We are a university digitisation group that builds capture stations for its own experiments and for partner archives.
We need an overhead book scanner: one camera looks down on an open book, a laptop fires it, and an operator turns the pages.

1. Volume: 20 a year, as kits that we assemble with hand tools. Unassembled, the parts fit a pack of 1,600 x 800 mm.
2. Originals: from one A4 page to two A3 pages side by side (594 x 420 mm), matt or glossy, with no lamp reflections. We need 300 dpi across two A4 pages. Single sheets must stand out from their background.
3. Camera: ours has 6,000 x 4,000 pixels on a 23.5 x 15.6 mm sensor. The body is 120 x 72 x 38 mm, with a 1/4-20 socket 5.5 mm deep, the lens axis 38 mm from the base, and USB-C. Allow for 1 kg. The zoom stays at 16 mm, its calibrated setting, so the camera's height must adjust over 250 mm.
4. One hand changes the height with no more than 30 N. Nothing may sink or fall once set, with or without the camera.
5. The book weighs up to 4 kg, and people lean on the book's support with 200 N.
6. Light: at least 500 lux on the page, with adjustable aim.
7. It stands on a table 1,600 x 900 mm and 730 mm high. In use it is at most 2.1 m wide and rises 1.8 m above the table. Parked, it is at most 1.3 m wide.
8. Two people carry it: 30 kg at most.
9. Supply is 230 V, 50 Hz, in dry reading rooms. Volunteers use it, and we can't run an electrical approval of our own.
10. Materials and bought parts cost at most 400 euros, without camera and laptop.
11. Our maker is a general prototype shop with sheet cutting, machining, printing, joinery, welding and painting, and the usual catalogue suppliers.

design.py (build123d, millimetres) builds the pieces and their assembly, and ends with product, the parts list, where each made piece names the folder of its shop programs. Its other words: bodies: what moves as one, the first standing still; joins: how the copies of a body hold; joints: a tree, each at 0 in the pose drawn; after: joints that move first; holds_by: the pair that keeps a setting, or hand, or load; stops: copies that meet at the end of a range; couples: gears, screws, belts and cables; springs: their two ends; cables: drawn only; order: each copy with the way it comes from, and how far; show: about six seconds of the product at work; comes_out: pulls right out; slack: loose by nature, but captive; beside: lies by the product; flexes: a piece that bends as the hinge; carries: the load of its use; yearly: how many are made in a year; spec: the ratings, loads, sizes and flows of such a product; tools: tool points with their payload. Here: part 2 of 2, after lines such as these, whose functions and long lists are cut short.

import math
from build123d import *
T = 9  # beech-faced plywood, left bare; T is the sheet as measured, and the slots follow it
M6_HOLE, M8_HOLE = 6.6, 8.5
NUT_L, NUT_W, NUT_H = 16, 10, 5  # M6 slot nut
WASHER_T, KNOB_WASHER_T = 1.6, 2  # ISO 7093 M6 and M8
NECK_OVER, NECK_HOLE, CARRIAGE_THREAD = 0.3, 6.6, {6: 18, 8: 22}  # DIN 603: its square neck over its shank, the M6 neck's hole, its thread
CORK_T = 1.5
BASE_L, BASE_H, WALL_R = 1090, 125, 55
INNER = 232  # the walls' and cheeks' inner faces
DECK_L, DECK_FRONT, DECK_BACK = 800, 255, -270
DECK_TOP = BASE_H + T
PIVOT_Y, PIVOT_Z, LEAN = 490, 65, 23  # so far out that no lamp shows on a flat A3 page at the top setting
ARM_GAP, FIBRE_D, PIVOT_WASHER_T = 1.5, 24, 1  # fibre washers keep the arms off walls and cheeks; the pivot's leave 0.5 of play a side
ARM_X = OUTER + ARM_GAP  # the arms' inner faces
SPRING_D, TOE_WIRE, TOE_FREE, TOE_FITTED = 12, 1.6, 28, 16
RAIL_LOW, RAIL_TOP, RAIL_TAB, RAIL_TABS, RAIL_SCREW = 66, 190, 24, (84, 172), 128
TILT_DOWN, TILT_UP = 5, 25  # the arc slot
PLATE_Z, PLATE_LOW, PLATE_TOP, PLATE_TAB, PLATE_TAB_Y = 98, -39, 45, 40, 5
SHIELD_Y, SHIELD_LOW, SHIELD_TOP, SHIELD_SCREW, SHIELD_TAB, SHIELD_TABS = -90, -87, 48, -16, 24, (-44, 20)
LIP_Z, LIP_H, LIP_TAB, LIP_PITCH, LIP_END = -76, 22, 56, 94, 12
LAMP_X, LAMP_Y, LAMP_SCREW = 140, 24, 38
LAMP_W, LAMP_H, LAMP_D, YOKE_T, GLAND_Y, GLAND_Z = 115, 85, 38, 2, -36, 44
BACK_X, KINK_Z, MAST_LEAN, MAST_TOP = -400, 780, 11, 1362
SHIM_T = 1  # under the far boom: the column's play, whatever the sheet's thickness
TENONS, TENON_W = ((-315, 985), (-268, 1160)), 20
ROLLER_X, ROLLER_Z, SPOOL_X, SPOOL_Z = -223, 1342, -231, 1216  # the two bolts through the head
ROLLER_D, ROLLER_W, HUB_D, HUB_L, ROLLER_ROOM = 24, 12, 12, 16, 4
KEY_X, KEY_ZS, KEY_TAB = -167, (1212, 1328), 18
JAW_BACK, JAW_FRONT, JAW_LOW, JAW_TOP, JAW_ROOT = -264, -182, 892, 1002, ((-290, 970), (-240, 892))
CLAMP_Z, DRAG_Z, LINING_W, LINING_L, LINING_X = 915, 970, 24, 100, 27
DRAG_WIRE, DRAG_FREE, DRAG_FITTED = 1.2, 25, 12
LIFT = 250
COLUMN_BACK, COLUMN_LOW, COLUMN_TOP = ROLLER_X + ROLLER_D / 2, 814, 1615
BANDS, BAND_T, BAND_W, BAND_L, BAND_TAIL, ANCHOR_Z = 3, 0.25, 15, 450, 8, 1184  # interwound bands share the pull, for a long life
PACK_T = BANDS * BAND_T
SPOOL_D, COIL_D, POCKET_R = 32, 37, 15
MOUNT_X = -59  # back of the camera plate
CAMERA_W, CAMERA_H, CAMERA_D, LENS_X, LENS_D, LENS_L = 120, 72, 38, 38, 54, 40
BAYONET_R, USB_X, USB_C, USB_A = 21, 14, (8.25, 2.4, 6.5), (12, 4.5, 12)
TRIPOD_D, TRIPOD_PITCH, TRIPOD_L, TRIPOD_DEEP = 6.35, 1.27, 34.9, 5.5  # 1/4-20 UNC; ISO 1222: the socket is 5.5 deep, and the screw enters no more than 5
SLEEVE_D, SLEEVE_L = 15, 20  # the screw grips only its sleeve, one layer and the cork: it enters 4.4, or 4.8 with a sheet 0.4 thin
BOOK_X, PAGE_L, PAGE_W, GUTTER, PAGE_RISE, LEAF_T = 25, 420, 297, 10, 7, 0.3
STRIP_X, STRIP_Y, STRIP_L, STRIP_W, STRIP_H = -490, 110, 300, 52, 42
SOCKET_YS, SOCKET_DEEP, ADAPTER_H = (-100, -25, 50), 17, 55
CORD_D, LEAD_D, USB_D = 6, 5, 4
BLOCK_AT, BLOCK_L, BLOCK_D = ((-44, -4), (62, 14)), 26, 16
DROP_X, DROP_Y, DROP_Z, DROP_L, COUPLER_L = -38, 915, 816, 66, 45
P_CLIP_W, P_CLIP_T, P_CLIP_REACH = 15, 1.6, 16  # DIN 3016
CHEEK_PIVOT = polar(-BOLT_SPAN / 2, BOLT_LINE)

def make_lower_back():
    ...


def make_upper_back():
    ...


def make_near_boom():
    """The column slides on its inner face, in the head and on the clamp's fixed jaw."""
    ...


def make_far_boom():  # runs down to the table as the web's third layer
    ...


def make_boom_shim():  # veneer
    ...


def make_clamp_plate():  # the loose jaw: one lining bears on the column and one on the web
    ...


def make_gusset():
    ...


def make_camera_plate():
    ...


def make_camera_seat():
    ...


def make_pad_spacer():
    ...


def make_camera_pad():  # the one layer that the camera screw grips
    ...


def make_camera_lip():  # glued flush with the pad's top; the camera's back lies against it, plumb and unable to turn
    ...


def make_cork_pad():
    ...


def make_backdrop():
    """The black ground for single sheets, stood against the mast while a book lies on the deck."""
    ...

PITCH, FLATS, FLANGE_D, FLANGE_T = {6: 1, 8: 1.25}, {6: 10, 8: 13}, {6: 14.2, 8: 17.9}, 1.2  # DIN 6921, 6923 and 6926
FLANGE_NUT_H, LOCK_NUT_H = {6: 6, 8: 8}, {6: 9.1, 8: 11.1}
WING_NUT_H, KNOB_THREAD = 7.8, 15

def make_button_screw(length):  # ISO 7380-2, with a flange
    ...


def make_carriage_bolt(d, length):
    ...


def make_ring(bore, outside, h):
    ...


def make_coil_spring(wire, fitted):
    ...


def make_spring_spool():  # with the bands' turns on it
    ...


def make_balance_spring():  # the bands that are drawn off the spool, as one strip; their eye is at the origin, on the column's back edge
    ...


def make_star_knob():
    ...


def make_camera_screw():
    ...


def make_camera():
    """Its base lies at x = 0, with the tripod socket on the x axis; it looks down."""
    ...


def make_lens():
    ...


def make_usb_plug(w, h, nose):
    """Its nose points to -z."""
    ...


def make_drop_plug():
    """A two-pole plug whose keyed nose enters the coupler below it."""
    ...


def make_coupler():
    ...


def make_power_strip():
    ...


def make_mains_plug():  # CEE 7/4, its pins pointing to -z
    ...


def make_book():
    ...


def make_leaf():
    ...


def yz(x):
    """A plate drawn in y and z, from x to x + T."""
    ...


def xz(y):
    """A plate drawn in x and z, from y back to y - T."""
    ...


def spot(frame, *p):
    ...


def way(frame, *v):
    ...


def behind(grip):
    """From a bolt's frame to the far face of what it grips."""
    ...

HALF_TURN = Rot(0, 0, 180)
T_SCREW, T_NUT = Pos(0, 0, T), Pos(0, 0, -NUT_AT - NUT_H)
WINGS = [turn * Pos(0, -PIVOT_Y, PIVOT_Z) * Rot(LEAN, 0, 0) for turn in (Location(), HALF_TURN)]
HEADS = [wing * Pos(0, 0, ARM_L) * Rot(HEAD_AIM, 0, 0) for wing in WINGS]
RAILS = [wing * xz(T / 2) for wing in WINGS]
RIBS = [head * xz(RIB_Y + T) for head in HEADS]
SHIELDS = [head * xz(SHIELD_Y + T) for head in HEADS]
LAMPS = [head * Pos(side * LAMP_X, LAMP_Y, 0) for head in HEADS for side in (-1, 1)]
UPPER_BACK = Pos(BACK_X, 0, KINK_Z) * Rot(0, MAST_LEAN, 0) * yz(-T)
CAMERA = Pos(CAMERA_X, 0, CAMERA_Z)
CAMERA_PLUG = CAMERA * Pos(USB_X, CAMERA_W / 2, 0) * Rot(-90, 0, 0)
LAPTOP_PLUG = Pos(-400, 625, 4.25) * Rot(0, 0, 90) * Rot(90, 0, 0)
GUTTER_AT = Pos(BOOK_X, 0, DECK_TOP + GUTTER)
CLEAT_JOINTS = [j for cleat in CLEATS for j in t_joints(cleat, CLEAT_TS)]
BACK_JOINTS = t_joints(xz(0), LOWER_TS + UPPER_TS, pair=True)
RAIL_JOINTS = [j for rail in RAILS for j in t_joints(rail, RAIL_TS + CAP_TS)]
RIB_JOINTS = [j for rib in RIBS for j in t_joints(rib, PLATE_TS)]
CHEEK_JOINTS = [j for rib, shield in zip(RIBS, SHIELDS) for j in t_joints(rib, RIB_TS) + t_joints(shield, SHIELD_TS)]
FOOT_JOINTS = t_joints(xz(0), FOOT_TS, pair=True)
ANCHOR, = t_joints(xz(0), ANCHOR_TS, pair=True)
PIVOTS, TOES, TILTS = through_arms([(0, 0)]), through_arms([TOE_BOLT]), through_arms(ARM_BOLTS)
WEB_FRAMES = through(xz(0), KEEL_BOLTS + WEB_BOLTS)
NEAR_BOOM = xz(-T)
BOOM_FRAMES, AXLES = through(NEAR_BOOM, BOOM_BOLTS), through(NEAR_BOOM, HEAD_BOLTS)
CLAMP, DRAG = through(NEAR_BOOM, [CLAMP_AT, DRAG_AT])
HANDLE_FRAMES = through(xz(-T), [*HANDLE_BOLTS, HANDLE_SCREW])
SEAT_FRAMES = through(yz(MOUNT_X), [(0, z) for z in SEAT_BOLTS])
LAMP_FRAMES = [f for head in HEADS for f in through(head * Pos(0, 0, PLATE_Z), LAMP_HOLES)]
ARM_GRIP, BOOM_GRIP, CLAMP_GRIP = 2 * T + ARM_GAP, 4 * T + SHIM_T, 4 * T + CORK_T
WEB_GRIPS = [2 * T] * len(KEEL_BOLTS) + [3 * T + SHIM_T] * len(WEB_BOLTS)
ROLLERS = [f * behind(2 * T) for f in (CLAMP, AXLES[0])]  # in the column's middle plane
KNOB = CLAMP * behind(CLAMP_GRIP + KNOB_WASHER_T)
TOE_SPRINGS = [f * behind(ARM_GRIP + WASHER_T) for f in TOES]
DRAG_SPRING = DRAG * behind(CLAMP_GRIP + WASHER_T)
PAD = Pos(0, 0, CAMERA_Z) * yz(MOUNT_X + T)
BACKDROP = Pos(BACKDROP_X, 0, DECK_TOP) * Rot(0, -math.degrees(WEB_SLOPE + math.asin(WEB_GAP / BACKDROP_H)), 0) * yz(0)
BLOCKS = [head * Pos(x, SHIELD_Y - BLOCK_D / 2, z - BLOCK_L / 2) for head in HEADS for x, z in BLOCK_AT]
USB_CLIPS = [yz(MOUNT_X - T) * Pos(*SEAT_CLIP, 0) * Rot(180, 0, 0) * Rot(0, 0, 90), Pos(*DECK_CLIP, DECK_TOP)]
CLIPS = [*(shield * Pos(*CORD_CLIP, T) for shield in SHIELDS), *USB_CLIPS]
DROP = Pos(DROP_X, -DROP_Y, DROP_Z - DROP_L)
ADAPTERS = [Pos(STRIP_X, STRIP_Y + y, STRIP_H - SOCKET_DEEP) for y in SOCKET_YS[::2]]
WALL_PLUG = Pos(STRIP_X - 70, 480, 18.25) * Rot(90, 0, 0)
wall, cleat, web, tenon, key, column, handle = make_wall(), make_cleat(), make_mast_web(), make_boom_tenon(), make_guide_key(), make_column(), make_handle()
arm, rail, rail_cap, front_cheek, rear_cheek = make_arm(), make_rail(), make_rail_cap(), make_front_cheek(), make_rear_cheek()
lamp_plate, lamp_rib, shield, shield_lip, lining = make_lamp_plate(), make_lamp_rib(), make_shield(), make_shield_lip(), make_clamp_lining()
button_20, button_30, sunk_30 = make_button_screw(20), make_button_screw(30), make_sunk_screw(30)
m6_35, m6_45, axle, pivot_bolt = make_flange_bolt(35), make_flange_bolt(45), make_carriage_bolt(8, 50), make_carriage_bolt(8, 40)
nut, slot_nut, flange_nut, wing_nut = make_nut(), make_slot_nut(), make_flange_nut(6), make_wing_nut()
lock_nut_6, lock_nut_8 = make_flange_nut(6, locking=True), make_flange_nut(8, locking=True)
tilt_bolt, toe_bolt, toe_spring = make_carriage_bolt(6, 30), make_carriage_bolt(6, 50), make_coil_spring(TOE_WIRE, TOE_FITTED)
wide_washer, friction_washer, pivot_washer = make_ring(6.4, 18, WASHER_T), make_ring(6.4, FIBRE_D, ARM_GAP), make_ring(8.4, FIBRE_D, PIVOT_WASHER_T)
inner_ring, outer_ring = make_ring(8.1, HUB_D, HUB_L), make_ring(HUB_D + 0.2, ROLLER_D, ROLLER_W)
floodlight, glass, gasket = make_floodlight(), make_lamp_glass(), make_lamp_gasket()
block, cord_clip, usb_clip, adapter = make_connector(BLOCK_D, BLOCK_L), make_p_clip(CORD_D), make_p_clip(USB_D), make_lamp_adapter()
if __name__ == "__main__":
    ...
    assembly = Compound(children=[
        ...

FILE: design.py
        *[j * T_SCREW * button_30 for j in CLEAT_JOINTS],  # Cleat screw
        *[j * T_NUT * slot_nut for j in CLEAT_JOINTS],  # Cleat nut
        *[xz(y) * web for y in (0, T)],  # Mast web
        *[f * m6_35 for f in WEB_FRAMES],  # Web bolt
        *[f * behind(grip) * flange_nut for f, grip in zip(WEB_FRAMES, WEB_GRIPS)],  # Web nut
        yz(BACK_X - T) * make_lower_back(),  # Lower back-1
        UPPER_BACK * make_upper_back(),  # Upper back-1
        *[j * T_SCREW * button_30 for j in BACK_JOINTS],  # Back screw
        *[j * T_NUT * slot_nut for j in BACK_JOINTS],  # Back nut
        NEAR_BOOM * make_near_boom(),  # Near boom-1
        xz(T + SHIM_T) * make_boom_shim(),  # Boom shim-1
        xz(2 * T + SHIM_T) * make_far_boom(),  # Far boom-1
        *[Pos(x, 0, z - T / 2) * tenon for x, z in TENONS],  # Boom tenon
        *[f * m6_45 for f in BOOM_FRAMES],  # Boom bolt
        *[f * behind(BOOM_GRIP) * flange_nut for f in BOOM_FRAMES],  # Boom nut
        *[Pos(KEY_X, 0, z - T / 2) * key for z in KEY_ZS],  # Guide key
        *[f * axle for f in AXLES],  # Roller axle
        *[f * behind(BOOM_GRIP) * lock_nut_8 for f in AXLES],  # Axle nut
        *[f * Pos(0, 0, -HUB_L / 2) * inner_ring for f in ROLLERS],  # Roller inner ring
        *[f * Pos(0, 0, -ROLLER_W / 2) * outer_ring for f in ROLLERS],  # Roller outer ring
        xz(2 * T + CORK_T) * make_clamp_plate(),  # Clamp plate-1
        *[xz(T + CORK_T) * Pos(ROLLER_X + x, (JAW_LOW + JAW_TOP) / 2) * lining for x in (LINING_X, -LINING_X)],  # Clamp lining
        CLAMP * axle,  # Clamp bolt-1
        CLAMP * behind(CLAMP_GRIP) * make_ring(8.4, 24, KNOB_WASHER_T),  # Knob washer-1
        KNOB * make_star_knob(),  # Clamp knob-1
        DRAG * make_carriage_bolt(6, 65),  # Drag bolt-1
        DRAG * behind(CLAMP_GRIP) * wide_washer,  # Drag washer-1
        DRAG_SPRING * make_coil_spring(DRAG_WIRE, DRAG_FITTED),  # Drag spring-1
        DRAG_SPRING * Pos(0, 0, DRAG_FITTED) * lock_nut_6,  # Drag nut-1
        AXLES[1] * behind(2 * T) * make_spring_spool(),  # Spring spool-1
        Pos(COLUMN_BACK, 0, ANCHOR_Z) * make_balance_spring(),  # Balance spring-1
        ANCHOR * Pos(0, 0, PACK_T) * button_20,  # Lower anchor-1
        ANCHOR * T_NUT * slot_nut,  # Anchor nut-1
        *[xz(y) * column for y in (0, T)],  # Column
        *[xz(y) * handle for y in (-T, 2 * T)],  # Handle
        *[f * m6_45 for f in HANDLE_FRAMES[:2]],  # Handle bolt
        HANDLE_FRAMES[2] * make_button_screw(45),  # Handle screw-1
        *[f * behind(4 * T) * flange_nut for f in HANDLE_FRAMES],  # Handle nut
        Pos(0, 0, COLUMN_LOW - T) * make_gusset(),  # Gusset-1
        yz(MOUNT_X) * make_camera_plate(),  # Camera plate-1
        *[j * T_SCREW * button_30 for j in FOOT_JOINTS],  # Foot screw
        *[j * T_NUT * slot_nut for j in FOOT_JOINTS],  # Foot nut
        yz(MOUNT_X - T) * make_camera_seat(),  # Camera seat-1
        *[f * button_30 for f in SEAT_FRAMES],  # Seat screw
        *[f * behind(2 * T) * flange_nut for f in SEAT_FRAMES],  # Seat nut
        PAD * Pos(0, 0, -T) * make_pad_spacer(),  # Pad spacer-1
        PAD * make_camera_pad(),  # Camera pad-1
        PAD * Pos(0, 0, T) * make_camera_lip(),  # Camera lip-1
        PAD * Pos(0, 0, T) * make_cork_pad(),  # Cork pad-1
        PAD * behind(0) * make_ring(M6_HOLE, SLEEVE_D, SLEEVE_L),  # Camera sleeve-1
        PAD * behind(SLEEVE_L) * make_camera_screw(),  # Camera screw-1
        CAMERA * make_camera(),  # Camera-1
        CAMERA * Pos(LENS_X, 0, -CAMERA_D / 2) * make_lens(),  # Lens-1
        CAMERA_PLUG * make_usb_plug(*USB_C),  # Camera plug-1
        LAPTOP_PLUG * make_usb_plug(*USB_A),  # Laptop plug-1
        *[wing * yz(x) * arm for wing in WINGS for x in (-ARM_X - T, ARM_X)],  # Arm
        *[place * rail for place in RAILS],  # Rail
        *[wing * Pos(0, 0, RAIL_TOP) * rail_cap for wing in WINGS],  # Rail cap
        *[j * T_SCREW * button_30 for j in RAIL_JOINTS],  # Rail screw
        *[j * T_NUT * slot_nut for j in RAIL_JOINTS],  # Rail nut
        *[f * pivot_bolt for f in PIVOTS],  # Pivot bolt
        *[f * behind(T) * pivot_washer for f in PIVOTS],  # Pivot washer
        *[f * behind(ARM_GRIP) * lock_nut_8 for f in PIVOTS],  # Pivot nut
        *[f * toe_bolt for f in TOES],  # Toe screw
        *[f * behind(T) * friction_washer for f in TOES],  # Toe friction washer
        *[f * behind(ARM_GRIP) * wide_washer for f in TOES],  # Toe washer
        *[f * toe_spring for f in TOE_SPRINGS],  # Toe spring
        *[f * Pos(0, 0, TOE_FITTED) * lock_nut_6 for f in TOE_SPRINGS],  # Toe nut
        *[f * tilt_bolt for f in TILTS],  # Tilt bolt
        *[f * behind(T) * friction_washer for f in TILTS],  # Tilt friction washer
        *[f * behind(ARM_GRIP) * wing_nut for f in TILTS],  # Tilt wing nut
        *[head * yz(INNER) * front_cheek for head in HEADS],  # Front cheek
        *[head * HALF_TURN * yz(INNER) * rear_cheek for head in HEADS],  # Rear cheek
        *[head * Pos(0, 0, PLATE_Z) * lamp_plate for head in HEADS],  # Lamp plate
        *[place * lamp_rib for place in RIBS],  # Lamp rib
        *[place * shield for place in SHIELDS],  # Shield
        *[head * Pos(0, 0, LIP_Z) * shield_lip for head in HEADS],  # Shield lip
        *[j * T_SCREW * button_30 for j in RIB_JOINTS],  # Rib screw
        *[j * T_NUT * slot_nut for j in RIB_JOINTS],  # Rib nut
        *[j * T_SCREW * sunk_30 for j in CHEEK_JOINTS],  # Cheek screw
        *[j * T_NUT * slot_nut for j in CHEEK_JOINTS],  # Cheek nut
        *[place * floodlight for place in LAMPS],  # Floodlight
        *[place * glass for place in LAMPS],  # LED lamp glass
        *[place * gasket for place in LAMPS],  # Glass gasket
        *[f * button_20 for f in LAMP_FRAMES],  # Yoke screw
        *[f * behind(T + YOKE_T) * nut for f in LAMP_FRAMES],  # Yoke nut
        *[place * block for place in BLOCKS],  # Lead connector
        *[place * cord_clip for place in CLIPS[:2]],  # Cord clip
        *[place * usb_clip for place in USB_CLIPS],  # USB clip
        *[f * Pos(0, 0, P_CLIP_T) * button_20 for f in CLIPS],  # Clip screw
        *[f * behind(T) * flange_nut for f in CLIPS],  # Clip nut
        DROP * make_drop_plug(),  # Head plug-1
        DROP * make_coupler(),  # Cord coupler-1
        Pos(STRIP_X, STRIP_Y, 0) * make_power_strip(),  # Power strip-1
        *[place * adapter for place in ADAPTERS],  # Lamp adapter
        WALL_PLUG * make_mains_plug(),  # Mains plug-1
        BACKDROP * make_backdrop(),  # Backdrop-1
        Pos(BOOK_X, 0, DECK_TOP) * make_book(),  # Book-1
        GUTTER_AT * Rot(-PAGE_RISE, 0, 0) * make_leaf(),  # Leaf-1
    ])


# ---------------------------------------------------------------- Product
def pick(name, *numbers):
    return [f"{name}-{n}" for n in numbers]


def each(name, count, k=0):
    """count copies of a piece: those of the near wing (k = 0) or of the far one."""
    return pick(name, *range(k * count + 1, (k + 1) * count + 1))


def put(copies, direction, travel):
    return {"put": copies, "from": direction, "travel": travel}


def fit(name, frames, numbers, travel, axis=(0, 0, 1)):
    """Steps that bring these copies in along an axis of their frames; those that come the same way share a step."""
    ways = {}
    for n in numbers:
        ways.setdefault(tuple(c + 0 for c in way(frames[n - 1], *axis)), []).append(f"{name}-{n}")
    return [put(copies, list(direction), travel) for direction, copies in ways.items()]


X, Y, Z = [1, 0, 0], [0, 1, 0], [0, 0, 1]
NX, NY, NZ = [-1, 0, 0], [0, -1, 0], [0, 0, -1]
INWARD = (0, 0, -1)
SIDES = ("near", "far")


def bolted(name, count):
    """Bolts from the near side and nuts from the far one."""
    return [put(each(f"{name} bolt", count), NY, 60), put(each(f"{name} nut", count), Y, 25)]


def arm_washers(n):
    """The fibre washers that are glued to the inner face of arm n."""
    tilt = n + 2 * ((n - 1) // 2)
    return [f"Pivot washer-{n}", f"Toe friction washer-{n}", *pick("Tilt friction washer", tilt, tilt + 2)]


def clip_steps(clip, n):
    return [put([clip], way(CLIPS[n - 1], 0, 0, 1), 20), *fit("Clip screw", CLIPS, [n], 30), *fit("Clip nut", CLIPS, [n], 12, INWARD)]


def wing_steps(k):
    wing, head, side = WINGS[k], HEADS[k], SIDES[k]
    two, four = range(2 * k + 1, 2 * k + 3), range(4 * k + 1, 4 * k + 5)
    right, left = way(wing, 1, 0, 0), way(wing, -1, 0, 0)
    return [
        {"group": f"{side} lamps", "steps": [
            {"put": each("Lamp plate", 1, k)},
            *[put([f"Floodlight-{n}", f"LED lamp glass-{n}", f"Glass gasket-{n}"], way(head, 0, 0, -1), 20) for n in two],
            put(each("Yoke nut", 4, k), way(head, 0, 1, 0), 60),
            *fit("Yoke screw", LAMP_FRAMES, four, 30),
            {"put": each("Lamp rib", 1, k), "path": [way(head, 0, 0, -9.5), way(head, 0, -40, 0)]},
            put(each("Rib nut", 1, k) + each("Cheek nut", 2, 2 * k), way(head, 0, -1, 0), 30),
            *fit("Rib screw", RIB_JOINTS, [k + 1], 40)]},
        {"group": f"{side} shield", "steps": [
            {"put": each("Shield", 1, k)},
            put(each("Shield lip", 1, k), way(head, 0, 1, 0), 20),
            put(each("Cheek nut", 2, 2 * k + 1), way(head, 0, -1, 0), 20)]},
        {"group": f"{side} head", "steps": [
            {"put": each("Rear cheek", 1, k)},
            put([f"@{side} lamps"], right, 20),
            put([f"@{side} shield"], right, 20),
            put(each("Front cheek", 1, k), right, 20),
            *fit("Cheek screw", CHEEK_JOINTS, four, 40)]},
        {"group": f"{side} rail", "steps": [
            {"put": each("Rail", 1, k)},
            put(each("Rail nut", 4, k), way(wing, 0, -1, 0), 20),
            put(each("Rail cap", 1, k), way(wing, 0, 0, 1), 20),
            *fit("Rail screw", RAIL_JOINTS, four[2:], 40)]},
        *[{"group": f"arm {n}", "steps": [{"put": pick("Arm", n)}, put(arm_washers(n), inside, 10)]} for n, inside in zip(two, (right, left))],
        {"group": f"{side} wing", "steps": [
            {"put": [f"@arm {two[0]}"]},
            put([f"@{side} rail"], right, 20),
            put([f"@{side} head"], right, 20),
            put([f"@arm {two[1]}"], right, 20),
            *fit("Rail screw", RAIL_JOINTS, four[:2], 40),
            *fit("Tilt bolt", TILTS, four, 45),
            *fit("Tilt wing nut", TILTS, four, 15, INWARD)]},
        put([f"@{side} wing"], (NY, Y)[k], 300),
        *fit("Pivot bolt", PIVOTS, two, 50), *fit("Pivot nut", PIVOTS, two, 25, INWARD),
        *fit("Toe screw", TOES, two, 60), *[step for name in ("Toe washer", "Toe spring", "Toe nut") for step in fit(name, TOES, two, 35, INWARD)],
        put(each("Lead connector", 2, k), way(head, 0, -1, 0), 30), *clip_steps(f"Cord clip-{k + 1}", k + 1)]


def wing_body(k):
    counts = {"Arm": 2, "Rail": 1, "Rail cap": 1, "Rail screw": 4, "Rail nut": 4, "Toe screw": 2, "Toe friction washer": 2, "Toe washer": 2, "Toe spring": 2, "Toe nut": 2,
              "Pivot bolt": 2, "Pivot washer": 2, "Pivot nut": 2, "Tilt bolt": 4, "Tilt friction washer": 4, "Tilt wing nut": 4}
    return [c for name, count in counts.items() for c in each(name, count, k)]


def head_body(k):
    counts = {"Front cheek": 1, "Rear cheek": 1, "Lamp plate": 1, "Lamp rib": 1, "Shield": 1, "Shield lip": 1, "Rib screw": 1, "Rib nut": 1, "Cheek screw": 4, "Cheek nut": 4,
              "Floodlight": 2, "LED lamp glass": 2, "Glass gasket": 2, "Yoke screw": 4, "Yoke nut": 4, "Lead connector": 2, "Cord clip": 1, "Clip screw": 1, "Clip nut": 1}
    return [c for name, count in counts.items() for c in each(name, count, k)]


def knot(body, frame, p, direction):
    return [body, spot(frame, *p), way(frame, *direction)]


def cable(d, finish, *knots):
    return {"d": d, "finish": finish, "through": list(knots)}


def through_clip(body, clip, d, heading=NY):
    return [knot(body, clip, (-P_CLIP_REACH, end * heading[1] * P_CLIP_W / 2, d / 2 + P_CLIP_T), heading) for end in (-1, 1)]


def head_cables(k):
    """A lead from each lamp to its connector on the shield, the link between the connectors, and the cord from there through its clip to its adapter."""
    body, head, first, second = f"{SIDES[k]} head", HEADS[k], BLOCKS[2 * k], BLOCKS[2 * k + 1]
    out, sign, floor = SHIELD_Y - BLOCK_D / 2, 2 * k - 1, CORD_D / 2
    leads = [cable(LEAD_D, "black rubber", knot(body, LAMPS[2 * k + n], (0, GLAND_Y, GLAND_Z), NY),
                   knot(body, head, (side * (LAMP_X - 25), -55, GLAND_Z + 2), (-side, -0.3, 0.2)),
                   knot(body, head, (x, -82, SHIELD_TOP + 14), NY),
                   knot(body, head, (x, out - 4, SHIELD_TOP - 4), NZ),
                   knot(body, BLOCKS[2 * k + n], (0, 0, BLOCK_L), NZ)) for n, (side, (x, _)) in enumerate(zip((-1, 1), BLOCK_AT))]
    link = cable(LEAD_D, "white plastic", knot(body, second, (0, 0, 0), NZ), knot(body, head, (25, out, -18), NX), knot(body, first, (BLOCK_D / 2, 0, 6), NX))
    clipped = [knot(body, first, (0, 0, 0), NZ), *through_clip(body, CLIPS[k], CORD_D)]
    down = [["base", [sign * -DROP_X, sign * (DROP_Y - 50), 80], NZ],
            ["base", [-90, sign * (DROP_Y - 105), floor], [-0.6, -0.8 * sign, 0]],
            ["base", [STRIP_X + 45, STRIP_Y + sign * 320, floor], [0, -sign, 0]],
            knot("base", ADAPTERS[k], (25, sign * 65, ADAPTER_H + 45), (-0.3, -sign, 0.4)),
            knot("base", ADAPTERS[k], (0, 0, ADAPTER_H), NZ)]
    if k:
        return [*leads, link, cable(CORD_D, "white plastic", *clipped, knot(body, HALF_TURN * DROP, (0, 0, 0), NZ), *down)]
    return [*leads, link, cable(CORD_D, "black rubber", *clipped, knot("hanging plug", DROP, (0, 0, DROP_L), NZ)),
            cable(CORD_D, "black rubber", knot("hanging plug", DROP, (0, 0, -COUPLER_L), NZ), *down)]


def plywood(*names):
    return {name: {"folder": name.lower().replace(" ", "_"), "material": "plywood", "finish": "beech"} for name in names}


def bought(what, *names, **more):
    return {name: {"bought": what, **more} for name in names}


BLACK, BRIGHT = {"finish": "blackened steel"}, {"finish": "zinc steel"}
STEEL, FIBRE = {"material": "bolt steel 23MnB4"}, {"material": "phenolic laminate", "finish": "#7a3b2a plastic", "grams": 1}


def thread(male, d, start, end):
    return [{"male": male, "d": d, "pitch": PITCH[d], "from": [0, 0, start], "to": [0, 0, end]}]


def screws(kind, d, length, grams, finish, *names):
    threaded = CARRIAGE_THREAD[d] if kind == CARRIAGE else length
    return bought(f"{kind} M{d}x{length}", *names, **finish, **STEEL, grams=grams, threads=thread(True, d, threaded - length, -length))


def nuts(what, d, height, grams, *names):
    return bought(what, *names, **BRIGHT, **STEEL, grams=grams, threads=thread(False, d, 0, height))


MAST_LAYERS = ["Near boom-1", "Mast web-1", "Mast web-2", "Boom shim-1", "Far boom-1"]
BUTTON, FLANGE, CARRIAGE = "flanged button screw ISO 7380-2", "flange bolt DIN 6921", "carriage bolt DIN 603"
BALANCER = f"constant-force spring 25 N for 13000 strokes, {BANDS} interwound stainless bands {BAND_T} x {BAND_W} x {BAND_L}, on its spool"
ROLLER = f"ball-bearing guide roller {ROLLER_D} x {ROLLER_W}, hub {HUB_L} long, bore 8"
FLOODLIGHT = "LED floodlight 24 V DC 10 W 1000 lm 5000 K with driver, yoke and 2-core lead"
COUPLING = "keyed cable plug and socket, 2-pole 48 V DC 5 A"
CAMERA_KIT = "mirrorless camera 24 MP with 16-50 mm lens, battery and USB-C 5 V"

product = {
    "name": "Overhead book scanner",
    "yearly": 20,
    "pieces": {
        **plywood("Wall", "Cleat", "Deck", "Mast web", "Lower back", "Upper back", "Near boom", "Far boom", "Boom tenon", "Guide key", "Clamp plate", "Column", "Handle", "Gusset",
                  "Camera plate", "Camera seat", "Pad spacer", "Camera pad", "Camera lip", "Arm", "Rail", "Rail cap", "Front cheek", "Rear cheek", "Lamp plate", "Lamp rib",
                  "Shield", "Shield lip"),
        "Boom shim": {"folder": "boom_shim", "material": "beech", "finish": "beech"},
        "Cork pad": {"folder": "cork_pad", "material": "cork", "finish": "cork"},
        "Clamp lining": {"folder": "clamp_lining", "material": "cork", "finish": "cork"},
        "Backdrop": {"folder": "backdrop", "material": "MDF", "finish": "#2b3634 paint"},
        **screws(BUTTON, 6, 20, 6, BLACK, "Yoke screw", "Clip screw", "Lower anchor"),
        **screws(BUTTON, 6, 30, 8, BLACK, "Cleat screw", "Back screw", "Foot screw", "Seat screw", "Rail screw", "Rib screw"),
        **screws(BUTTON, 6, 45, 11, BLACK, "Handle screw"),
        **bought("ISO10642 M6x30", "Deck screw", "Cheek screw", **BLACK),
        **screws(FLANGE, 6, 35, 11, BRIGHT, "Web bolt"),
        **screws(FLANGE, 6, 45, 13, BRIGHT, "Handle bolt", "Boom bolt"),
        **screws(CARRIAGE, 6, 30, 9, BRIGHT, "Tilt bolt"),
        **screws(CARRIAGE, 6, 50, 14, BLACK, "Toe screw"),
        **screws(CARRIAGE, 6, 65, 17, BRIGHT, "Drag bolt"),
        **screws(CARRIAGE, 8, 40, 22, BRIGHT, "Pivot bolt"),
        **screws(CARRIAGE, 8, 50, 26, BRIGHT, "Roller axle", "Clamp bolt"),
        **nuts(f"slot nut M6, {NUT_L} x {NUT_W} x {NUT_H}", 6, NUT_H, 5, "Deck nut", "Cleat nut", "Back nut", "Foot nut", "Anchor nut", "Rail nut", "Rib nut", "Cheek nut"),
        **nuts("flange nut DIN 6923 M6", 6, FLANGE_NUT_H[6], 3, "Web nut", "Boom nut", "Handle nut", "Seat nut", "Clip nut"),
        **nuts("nylon-insert flange lock nut DIN 6926 M6", 6, FLANGE_NUT_H[6], 4, "Toe nut", "Drag nut"),
        **nuts("nylon-insert flange lock nut DIN 6926 M8", 8, FLANGE_NUT_H[8], 8, "Axle nut", "Pivot nut"),  # run down only until their flanges touch
        **nuts("wing nut M6 with a captive 18 mm washer", 6, WASHER_T + WING_NUT_H, 9, "Tilt wing nut"),
        **bought("ISO4032 M6", "Yoke nut", **BRIGHT),
        **bought("large washer ISO 7093 M6, 6.4 x 18 x 1.6", "Toe washer", "Drag washer", **BRIGHT, material="mild steel S235", grams=3),
        **bought("large washer ISO 7093 M8, 8.4 x 24 x 2", "Knob washer", **BRIGHT, material="mild steel S235", grams=6),
        **bought(f"fibre washer 6.4 x {FIBRE_D} x {ARM_GAP}", "Toe friction washer", "Tilt friction washer", **FIBRE),
        **bought(f"fibre washer 8.4 x {FIBRE_D} x {PIVOT_WASHER_T}", "Pivot washer", **FIBRE),
        **bought(f"compression spring {TOE_WIRE} x {SPRING_D} x {TOE_FREE} free, 10 N/mm", "Toe spring", **BRIGHT, material="spring steel", grams=4),
        **bought(f"compression spring {DRAG_WIRE} x {SPRING_D} x {DRAG_FREE} free, 3.4 N/mm", "Drag spring", **BRIGHT, material="spring steel", grams=2),
        **bought(BALANCER, "Balance spring", material="stainless spring steel 301", grams=3),
        **bought(BALANCER, "Spring spool", material="acetal (POM)", finish="stainless steel", grams=54),
        **bought(ROLLER, "Roller inner ring", material="bearing steel 100Cr6", grams=7),
        **bought(ROLLER, "Roller outer ring", material="PA6", finish="white plastic", grams=8),
        **bought(f"spacer sleeve {M6_HOLE} x {SLEEVE_D} x {SLEEVE_L}", "Camera sleeve", material="aluminium 6061-T6", grams=8),
        **bought("rubber-lined P-clip DIN 3016 6 x 15", "Cord clip", finish="black rubber", material="steel DC01", grams=6),
        **bought("rubber-lined P-clip DIN 3016 4 x 15", "USB clip", finish="black rubber", material="steel DC01", grams=5),
        **bought("star knob DIN 6336 40 with bush M8", "Clamp knob", finish="black plastic", grams=22, threads=thread(False, 8, 0, KNOB_THREAD)),
        **bought("knurled camera screw 1/4-20 x 1 3/8 in", "Camera screw", finish="black plastic", grams=14,
                 threads=[{"male": True, "d": TRIPOD_D, "pitch": TRIPOD_PITCH, "from": [0, 0, 0], "to": [0, 0, -TRIPOD_L]}]),
        **bought(CAMERA_KIT, "Camera", finish="black plastic", grams=350, threads=[{"male": False, "d": TRIPOD_D, "pitch": TRIPOD_PITCH, "from": [0, 0, 0], "to": [TRIPOD_DEEP, 0, 0]}]),
        **bought(CAMERA_KIT, "Lens", finish="black plastic", grams=120),
        **bought("USB-C plug, moulded on its cable", "Camera plug", finish="black plastic", grams=4),
        **bought("USB-A plug, moulded on its cable", "Laptop plug", finish="black plastic", grams=6),
        **bought(FLOODLIGHT, "Floodlight", finish="black paint", material="aluminium A380", grams=340),
        **bought(FLOODLIGHT, "LED lamp glass", finish="white", material="glass", grams=50),
        **bought(FLOODLIGHT, "Glass gasket", finish="black rubber", material="silicone", grams=2),
        **bought("push-in connector for up to three leads, 2-pole 48 V DC 5 A", "Lead connector", finish="white plastic", grams=8),
        **bought(COUPLING, "Head plug", finish="white plastic", grams=20),
        **bought(COUPLING, "Cord coupler", finish="black plastic", grams=20),
        **bought("power strip 230 V, 3 earthed sockets, two-pole switch and 10 A fuse", "Power strip", finish="black plastic", grams=260),
        **bought("plug-in mains adapter 230 V to 24 V DC 1.25 A, class II, fused and short-circuit proof", "Lamp adapter", finish="black plastic", grams=130),
        **bought("earthed mains plug CEE 7/4 230 V 16 A", "Mains plug", finish="black plastic", grams=40),
        **bought("open book, pages 420 x 297", "Book", prop=True, finish="#dfe9e6 paint", material="card", grams=2800),
        **bought("open book, pages 420 x 297", "Leaf", prop=True, flexible=True, finish="#dfe9e6 paint", material="card", grams=20),
    },
    "bodies": {
        "base": ["Deck-1"],
        **{f"{side} wing": wing_body(k) for k, side in enumerate(SIDES)},
        **{f"{side} head": head_body(k) for k, side in enumerate(SIDES)},
        "hanging plug": ["Head plug-1", "Cord coupler-1"],
        "column": [*each("Column", 2), *each("Handle", 2), *each("Handle bolt", 2), "Handle screw-1", *each("Handle nut", 3), "Gusset-1", "Camera plate-1",
                   *each("Foot screw", 2), *each("Foot nut", 2), "Camera seat-1", *each("Seat screw", 2), *each("Seat nut", 2),
                   "Pad spacer-1", "Camera pad-1", "Camera lip-1", "Cork pad-1", "Camera sleeve-1", "Camera screw-1", "Camera-1", "Lens-1", "Camera plug-1",
                   "USB clip-1", "Clip screw-3", "Clip nut-3", "Lower anchor-1", "Anchor nut-1"],
        "knob": ["Clamp knob-1"],
        "lower roller": ["Roller outer ring-1"],
        "upper roller": ["Roller outer ring-2"],
        "leaf": ["Leaf-1"],
    },
    "joins": [
        *[[a, b, "glue"] for a, b in zip(MAST_LAYERS, MAST_LAYERS[1:])], *[[copy, "Near boom-1", "glue"] for copy in each("Boom tenon", 2)],
        ["Column-1", "Column-2", "glue"], ["Pad spacer-1", "Camera seat-1", "glue"], ["Camera pad-1", "Pad spacer-1", "glue"],
        ["Camera lip-1", "Camera pad-1", "glue"], ["Cork pad-1", "Camera pad-1", "glue"], *[[copy, "Clamp plate-1", "glue"] for copy in each("Clamp lining", 2)],
        *[[copy, f"Arm-{n}", "glue"] for n in range(1, 5) for copy in arm_washers(n)],
        *[[copy, "Near boom-1", "press"] for copy in (*each("Guide key", 2), "Clamp bolt-1")],
        ["Backdrop-1", "Deck-1", "rests"], ["Backdrop-1", "Mast web-1", "rests"], ["Backdrop-1", "Mast web-2", "rests"], ["Book-1", "Deck-1", "rests"],
        # Plugs are gripped by their sockets' sprung contacts, and pull out by hand
        ["Camera plug-1", "Camera-1", "press"], *[[copy, "Power strip-1", "press"] for copy in each("Lamp adapter", 2)],
    ],
    "joints": [
        *[{"name": f"{side} wing", "type": "hinge", "on": "base", "moves": f"{side} wing", "at": spot(WINGS[k], 0, 0, 0), "axis": way(WINGS[k], -1, 0, 0),
           "range": [0, LEAN], "holds_by": [f"Toe friction washer-{2 * k + 1}", f"Wall-{k + 1}"]} for k, side in enumerate(SIDES)],
        *[{"name": f"{side} tilt", "type": "hinge", "on": f"{side} wing", "moves": f"{side} head", "at": spot(HEADS[k], 0, CHEEK_PIVOT.X, CHEEK_PIVOT.Y),
           "axis": way(WINGS[k], 1, 0, 0), "range": [-TILT_DOWN, TILT_UP], "holds_by": [f"Rear cheek-{k + 1}", f"Tilt friction washer-{4 * k + 3}"]} for k, side in enumerate(SIDES)],
        {"name": "clamp", "type": "screw", "on": "base", "moves": "knob", "at": spot(KNOB, 0, 0, 0), "axis": Y, "pitch": PITCH[8], "range": [0, 8 * 360], "comes_out": True},
        {"name": "lift", "type": "slide", "on": "base", "moves": "column", "at": [KEY_X, 0, KEY_ZS[0]], "axis": Z, "range": [-LIFT, 0],
         "after": {"clamp": 180}, "holds_by": ["Clamp lining-1", "Column-2"]},
        *[{"name": name, "type": "hinge", "on": "base", "moves": name, "at": [ROLLER_X, 0, z], "axis": Y} for name, z in zip(("lower roller", "upper roller"), (CLAMP_Z, ROLLER_Z))],
        # The plug hangs on its cord and swings any way
        {"name": "plug swing", "type": "hinge", "on": "near head", "moves": "hanging plug", "at": spot(DROP, 0, 0, DROP_L), "axis": X, "slack": True},
        {"name": "page", "type": "hinge", "on": "base", "moves": "leaf", "at": spot(GUTTER_AT, 0, 0, 0), "axis": NX, "range": [0, 180 - 2 * PAGE_RISE], "flexes": "Leaf-1", "holds_by": "hand"},
    ],
    "stops": [
        *[{"joint": f"{side} wing", "at": at, "between": [f"Toe screw-{2 * k + 1}", f"Wall-{k + 1}"]} for k, side in enumerate(SIDES) for at in (0, LEAN)],
        *[{"joint": f"{side} tilt", "at": at, "between": [f"Rear cheek-{k + 1}", f"Tilt bolt-{4 * k + 3}"]} for k, side in enumerate(SIDES) for at in (-TILT_DOWN, TILT_UP)],
        {"joint": "lift", "at": 0, "between": ["Column-1", "Guide key-1"]},
        {"joint": "lift", "at": -LIFT, "between": ["Column-1", "Guide key-2"]},
    ],
    "springs": [{"copy": "Balance spring-1", "from": ["base", [SPOOL_X + COIL_D / 2, 0, SPOOL_Z]], "to": ["column", [COLUMN_BACK, 0, ANCHOR_Z]]}],
    "couples": [{"follows": name, "drive": "lift", "friction": True, "between": [f"Roller outer ring-{n}", "Column-1"]} for n, name in ((1, "lower roller"), (2, "upper roller"))],
    # Every axis is set by hand: there is no motor, brake or encoder.
    # Mains 230 V 50 Hz, 0.25 A: wall plug, the strip's 10 A fuse and two-pole switch (the only stop), and a class II adapter for each head.
    # 24 V DC, 0.85 A of each adapter's 1.25: a 2 x 0.75 mm2 cord to the head's first connector (on the near head through a hanging plug),
    #   a link to the second, and a lead to the driver inside each 10 W floodlight. The four lamps give about 620 lux in the middle of the pages; no mains reaches the scanner.
    # USB 5 V, 1.5 A from the laptop: one cable charges the camera, fires it and brings its pictures back.
    "cables": [
        *head_cables(0), *head_cables(1),
        cable(CORD_D, "black rubber", ["base", [STRIP_X, STRIP_Y + STRIP_L / 2, 18], Y], knot("base", WALL_PLUG, (0, 0, 48), NZ)),
        # The USB lead has a coiled stretch above its clip on the deck, which draws in from 320 to 130 as the column comes down: it never goes slack,
        cable(USB_D, "black rubber", knot("column", CAMERA_PLUG, (0, 0, 20), Z), ["column", [-46, 124, 708], [-1, 0, 0.2]], ["column", [-71, 104, 715], [-0.1, -1, 0.1]],
              *through_clip("column", USB_CLIPS[0], USB_D, Y), ["column", [-82, 56, 704], [-0.3, 0, -1]], ["column", [-88, 74, 660], [-0.25, 0.5, -0.9]],
              ["base", [-224, 355, 160], [-0.25, 0.5, -0.9]], *through_clip("base", USB_CLIPS[1], USB_D, Y),
              ["base", [-226, DECK_L / 2 + 14, BASE_H], NZ], ["base", [-218, DECK_L / 2 + 5, 50], NZ], ["base", [-218, 450, USB_D / 2], Y], ["base", [-218, 515, USB_D / 2], Y],
              ["base", [-280, 625, USB_D / 2], NX], knot("base", LAPTOP_PLUG, (0, 0, 20), NZ)),
    ],

    "order": [
        # The mast is glued up lying on its near side, each layer over the tenons; what moves goes in afterwards, one piece at a time
        {"put": ["Near boom-1"]}, put(each("Boom tenon", 2), Y, 20), put(["Mast web-1"], Y, 40), put(["Mast web-2"], Y, 30),
        put(each("Back nut", 4) + pick("Deck nut", 5, 6), Y, 30), put(["Boom shim-1"], Y, 20), put(["Far boom-1"], Y, 20), *bolted("Web", 4), *bolted("Boom", 3),
        put(["Lower back-1"], NX, 30), put(["Upper back-1"], way(UPPER_BACK, 0, 0, -1), 30), *fit("Back screw", BACK_JOINTS, range(1, 5), 40),
        put(["Roller inner ring-2", "Roller outer ring-2"], X, 130), put(["Roller axle-1"], NY, 60), put(["Axle nut-1"], Y, 25),
        put(["Clamp bolt-1"], NY, 60), put(["Roller inner ring-1", "Roller outer ring-1"], Y, 50),
        {"group": "column", "steps": [
            {"put": ["Column-1"]}, put(["Column-2"], Y, 20), put([*each("Foot nut", 2), "Anchor nut-1"], Y, 30), put(["Handle-1"], NY, 20), put(["Handle-2"], Y, 20),
            put([*each("Handle bolt", 2), "Handle screw-1"], NY, 60), put(each("Handle nut", 3), Y, 25),
            put(["Gusset-1"], NZ, 20), put(["Camera plate-1"], X, 20), *fit("Foot screw", FOOT_JOINTS, (1, 2), 40),
            put(["Camera seat-1"], NZ, 130), put(each("Seat screw", 2), X, 40), put(each("Seat nut", 2), NX, 15),
            put(["Pad spacer-1"], X, 20), put(["Camera pad-1"], X, 20), put(["Camera lip-1", "Cork pad-1"], X, 20), *clip_steps("USB clip-1", 3),
            put(["Balance spring-1", "Spring spool-1"], NX, 30), put(["Lower anchor-1"], NX, 30)]},
        put(["@column"], X, 160), put(each("Guide key", 2), NY, 45),
        put(["Roller axle-2"], NY, 60), put(["Axle nut-2"], Y, 25),
        {"group": "clamp plate", "steps": [{"put": ["Clamp plate-1"]}, put(each("Clamp lining", 2), NY, 10)]},
        put(["@clamp plate"], Y, 40), put(["Knob washer-1"], Y, 20), put(["Clamp knob-1"], Y, 20),
        put(["Drag bolt-1"], NY, 70), *[put([f"Drag {name}-1"], Y, 30) for name in ("washer", "spring", "nut")],
        *[step for k, (inside, outside) in enumerate(((X, NX), (NX, X))) for step in (
            {"group": f"wall {k + 1}", "steps": [
                {"put": each("Wall", 1, k)}, put(each("Deck nut", 2, k), outside, 20), put(each("Cleat", 2, k), inside, 20),
                put(each("Cleat nut", 2, k), Y, 20), put(each("Cleat screw", 2, k), outside, 40)]},
            put([f"@wall {k + 1}"], Z, 140))],
        put(["Deck-1"], Z, 30), put(each("Deck screw", 6), Z, 40), *clip_steps("USB clip-2", 4),
        *wing_steps(0), *wing_steps(1), put(["Head plug-1", "Cord coupler-1"], NZ, 30),
        put(["Camera-1", "Lens-1"], X, 30), put(["Camera sleeve-1"], NX, 30), put(["Camera screw-1"], NX, 45), put(["Camera plug-1"], Y, 20), put(["Laptop plug-1"], Z, 20),
        put(["Power strip-1"], NX, 60), put([*each("Lamp adapter", 2), "Mains plug-1"], Z, 50),
        put(["Backdrop-1"], [1, 0, 0.3], 40), put(["Book-1", "Leaf-1"], Z, 60),
    ],
    "show": [
        {"move": {"near wing": LEAN, "far wing": LEAN, "near tilt": TILT_UP, "far tilt": TILT_UP}, "seconds": 1},
        {"move": {"near wing": 0, "far wing": 0, "near tilt": 15, "far tilt": 15}, "seconds": 1},
        {"light": True, "seconds": 0.4},
        {"move": {"clamp": 180}, "seconds": 0.3},
        {"move": {"lift": -200}, "seconds": 1},
        {"move": {"lift": -80}, "seconds": 0.7},
        {"move": {"clamp": 0}, "seconds": 0.3},
        {"move": {"page": 180 - 2 * PAGE_RISE}, "seconds": 1.3},
    ],
    "tools": [{"on": "Camera seat-1", "at": spot(CAMERA, LENS_X, 0, 0), "payload_kg": 1}],
    "carries": [{"on": ["Deck-1"], "newtons": 40}],
    "beside": ["Power strip-1", *each("Lamp adapter", 2), "Mains plug-1", "Laptop plug-1"],
    "spec": {
        "grams": 24000,
        "volts": 230, "watts": 47,
        "mates": [["Camera screw-1", "1/4-20"]],
        "loads": [{"on": "Camera seat-1", "newtons": 10, "way": NZ, "at": spot(CAMERA, LENS_X, 0, 0)}, {"on": "Deck-1", "newtons": 200, "way": NZ, "at": [0, -300, DECK_TOP]},
                  {"joint": "clamp", "newton_metres": 2}],
        "work": [{"drive": "lift", "by": "hand", "out": "lift", "travel": LIFT}],
    },
}
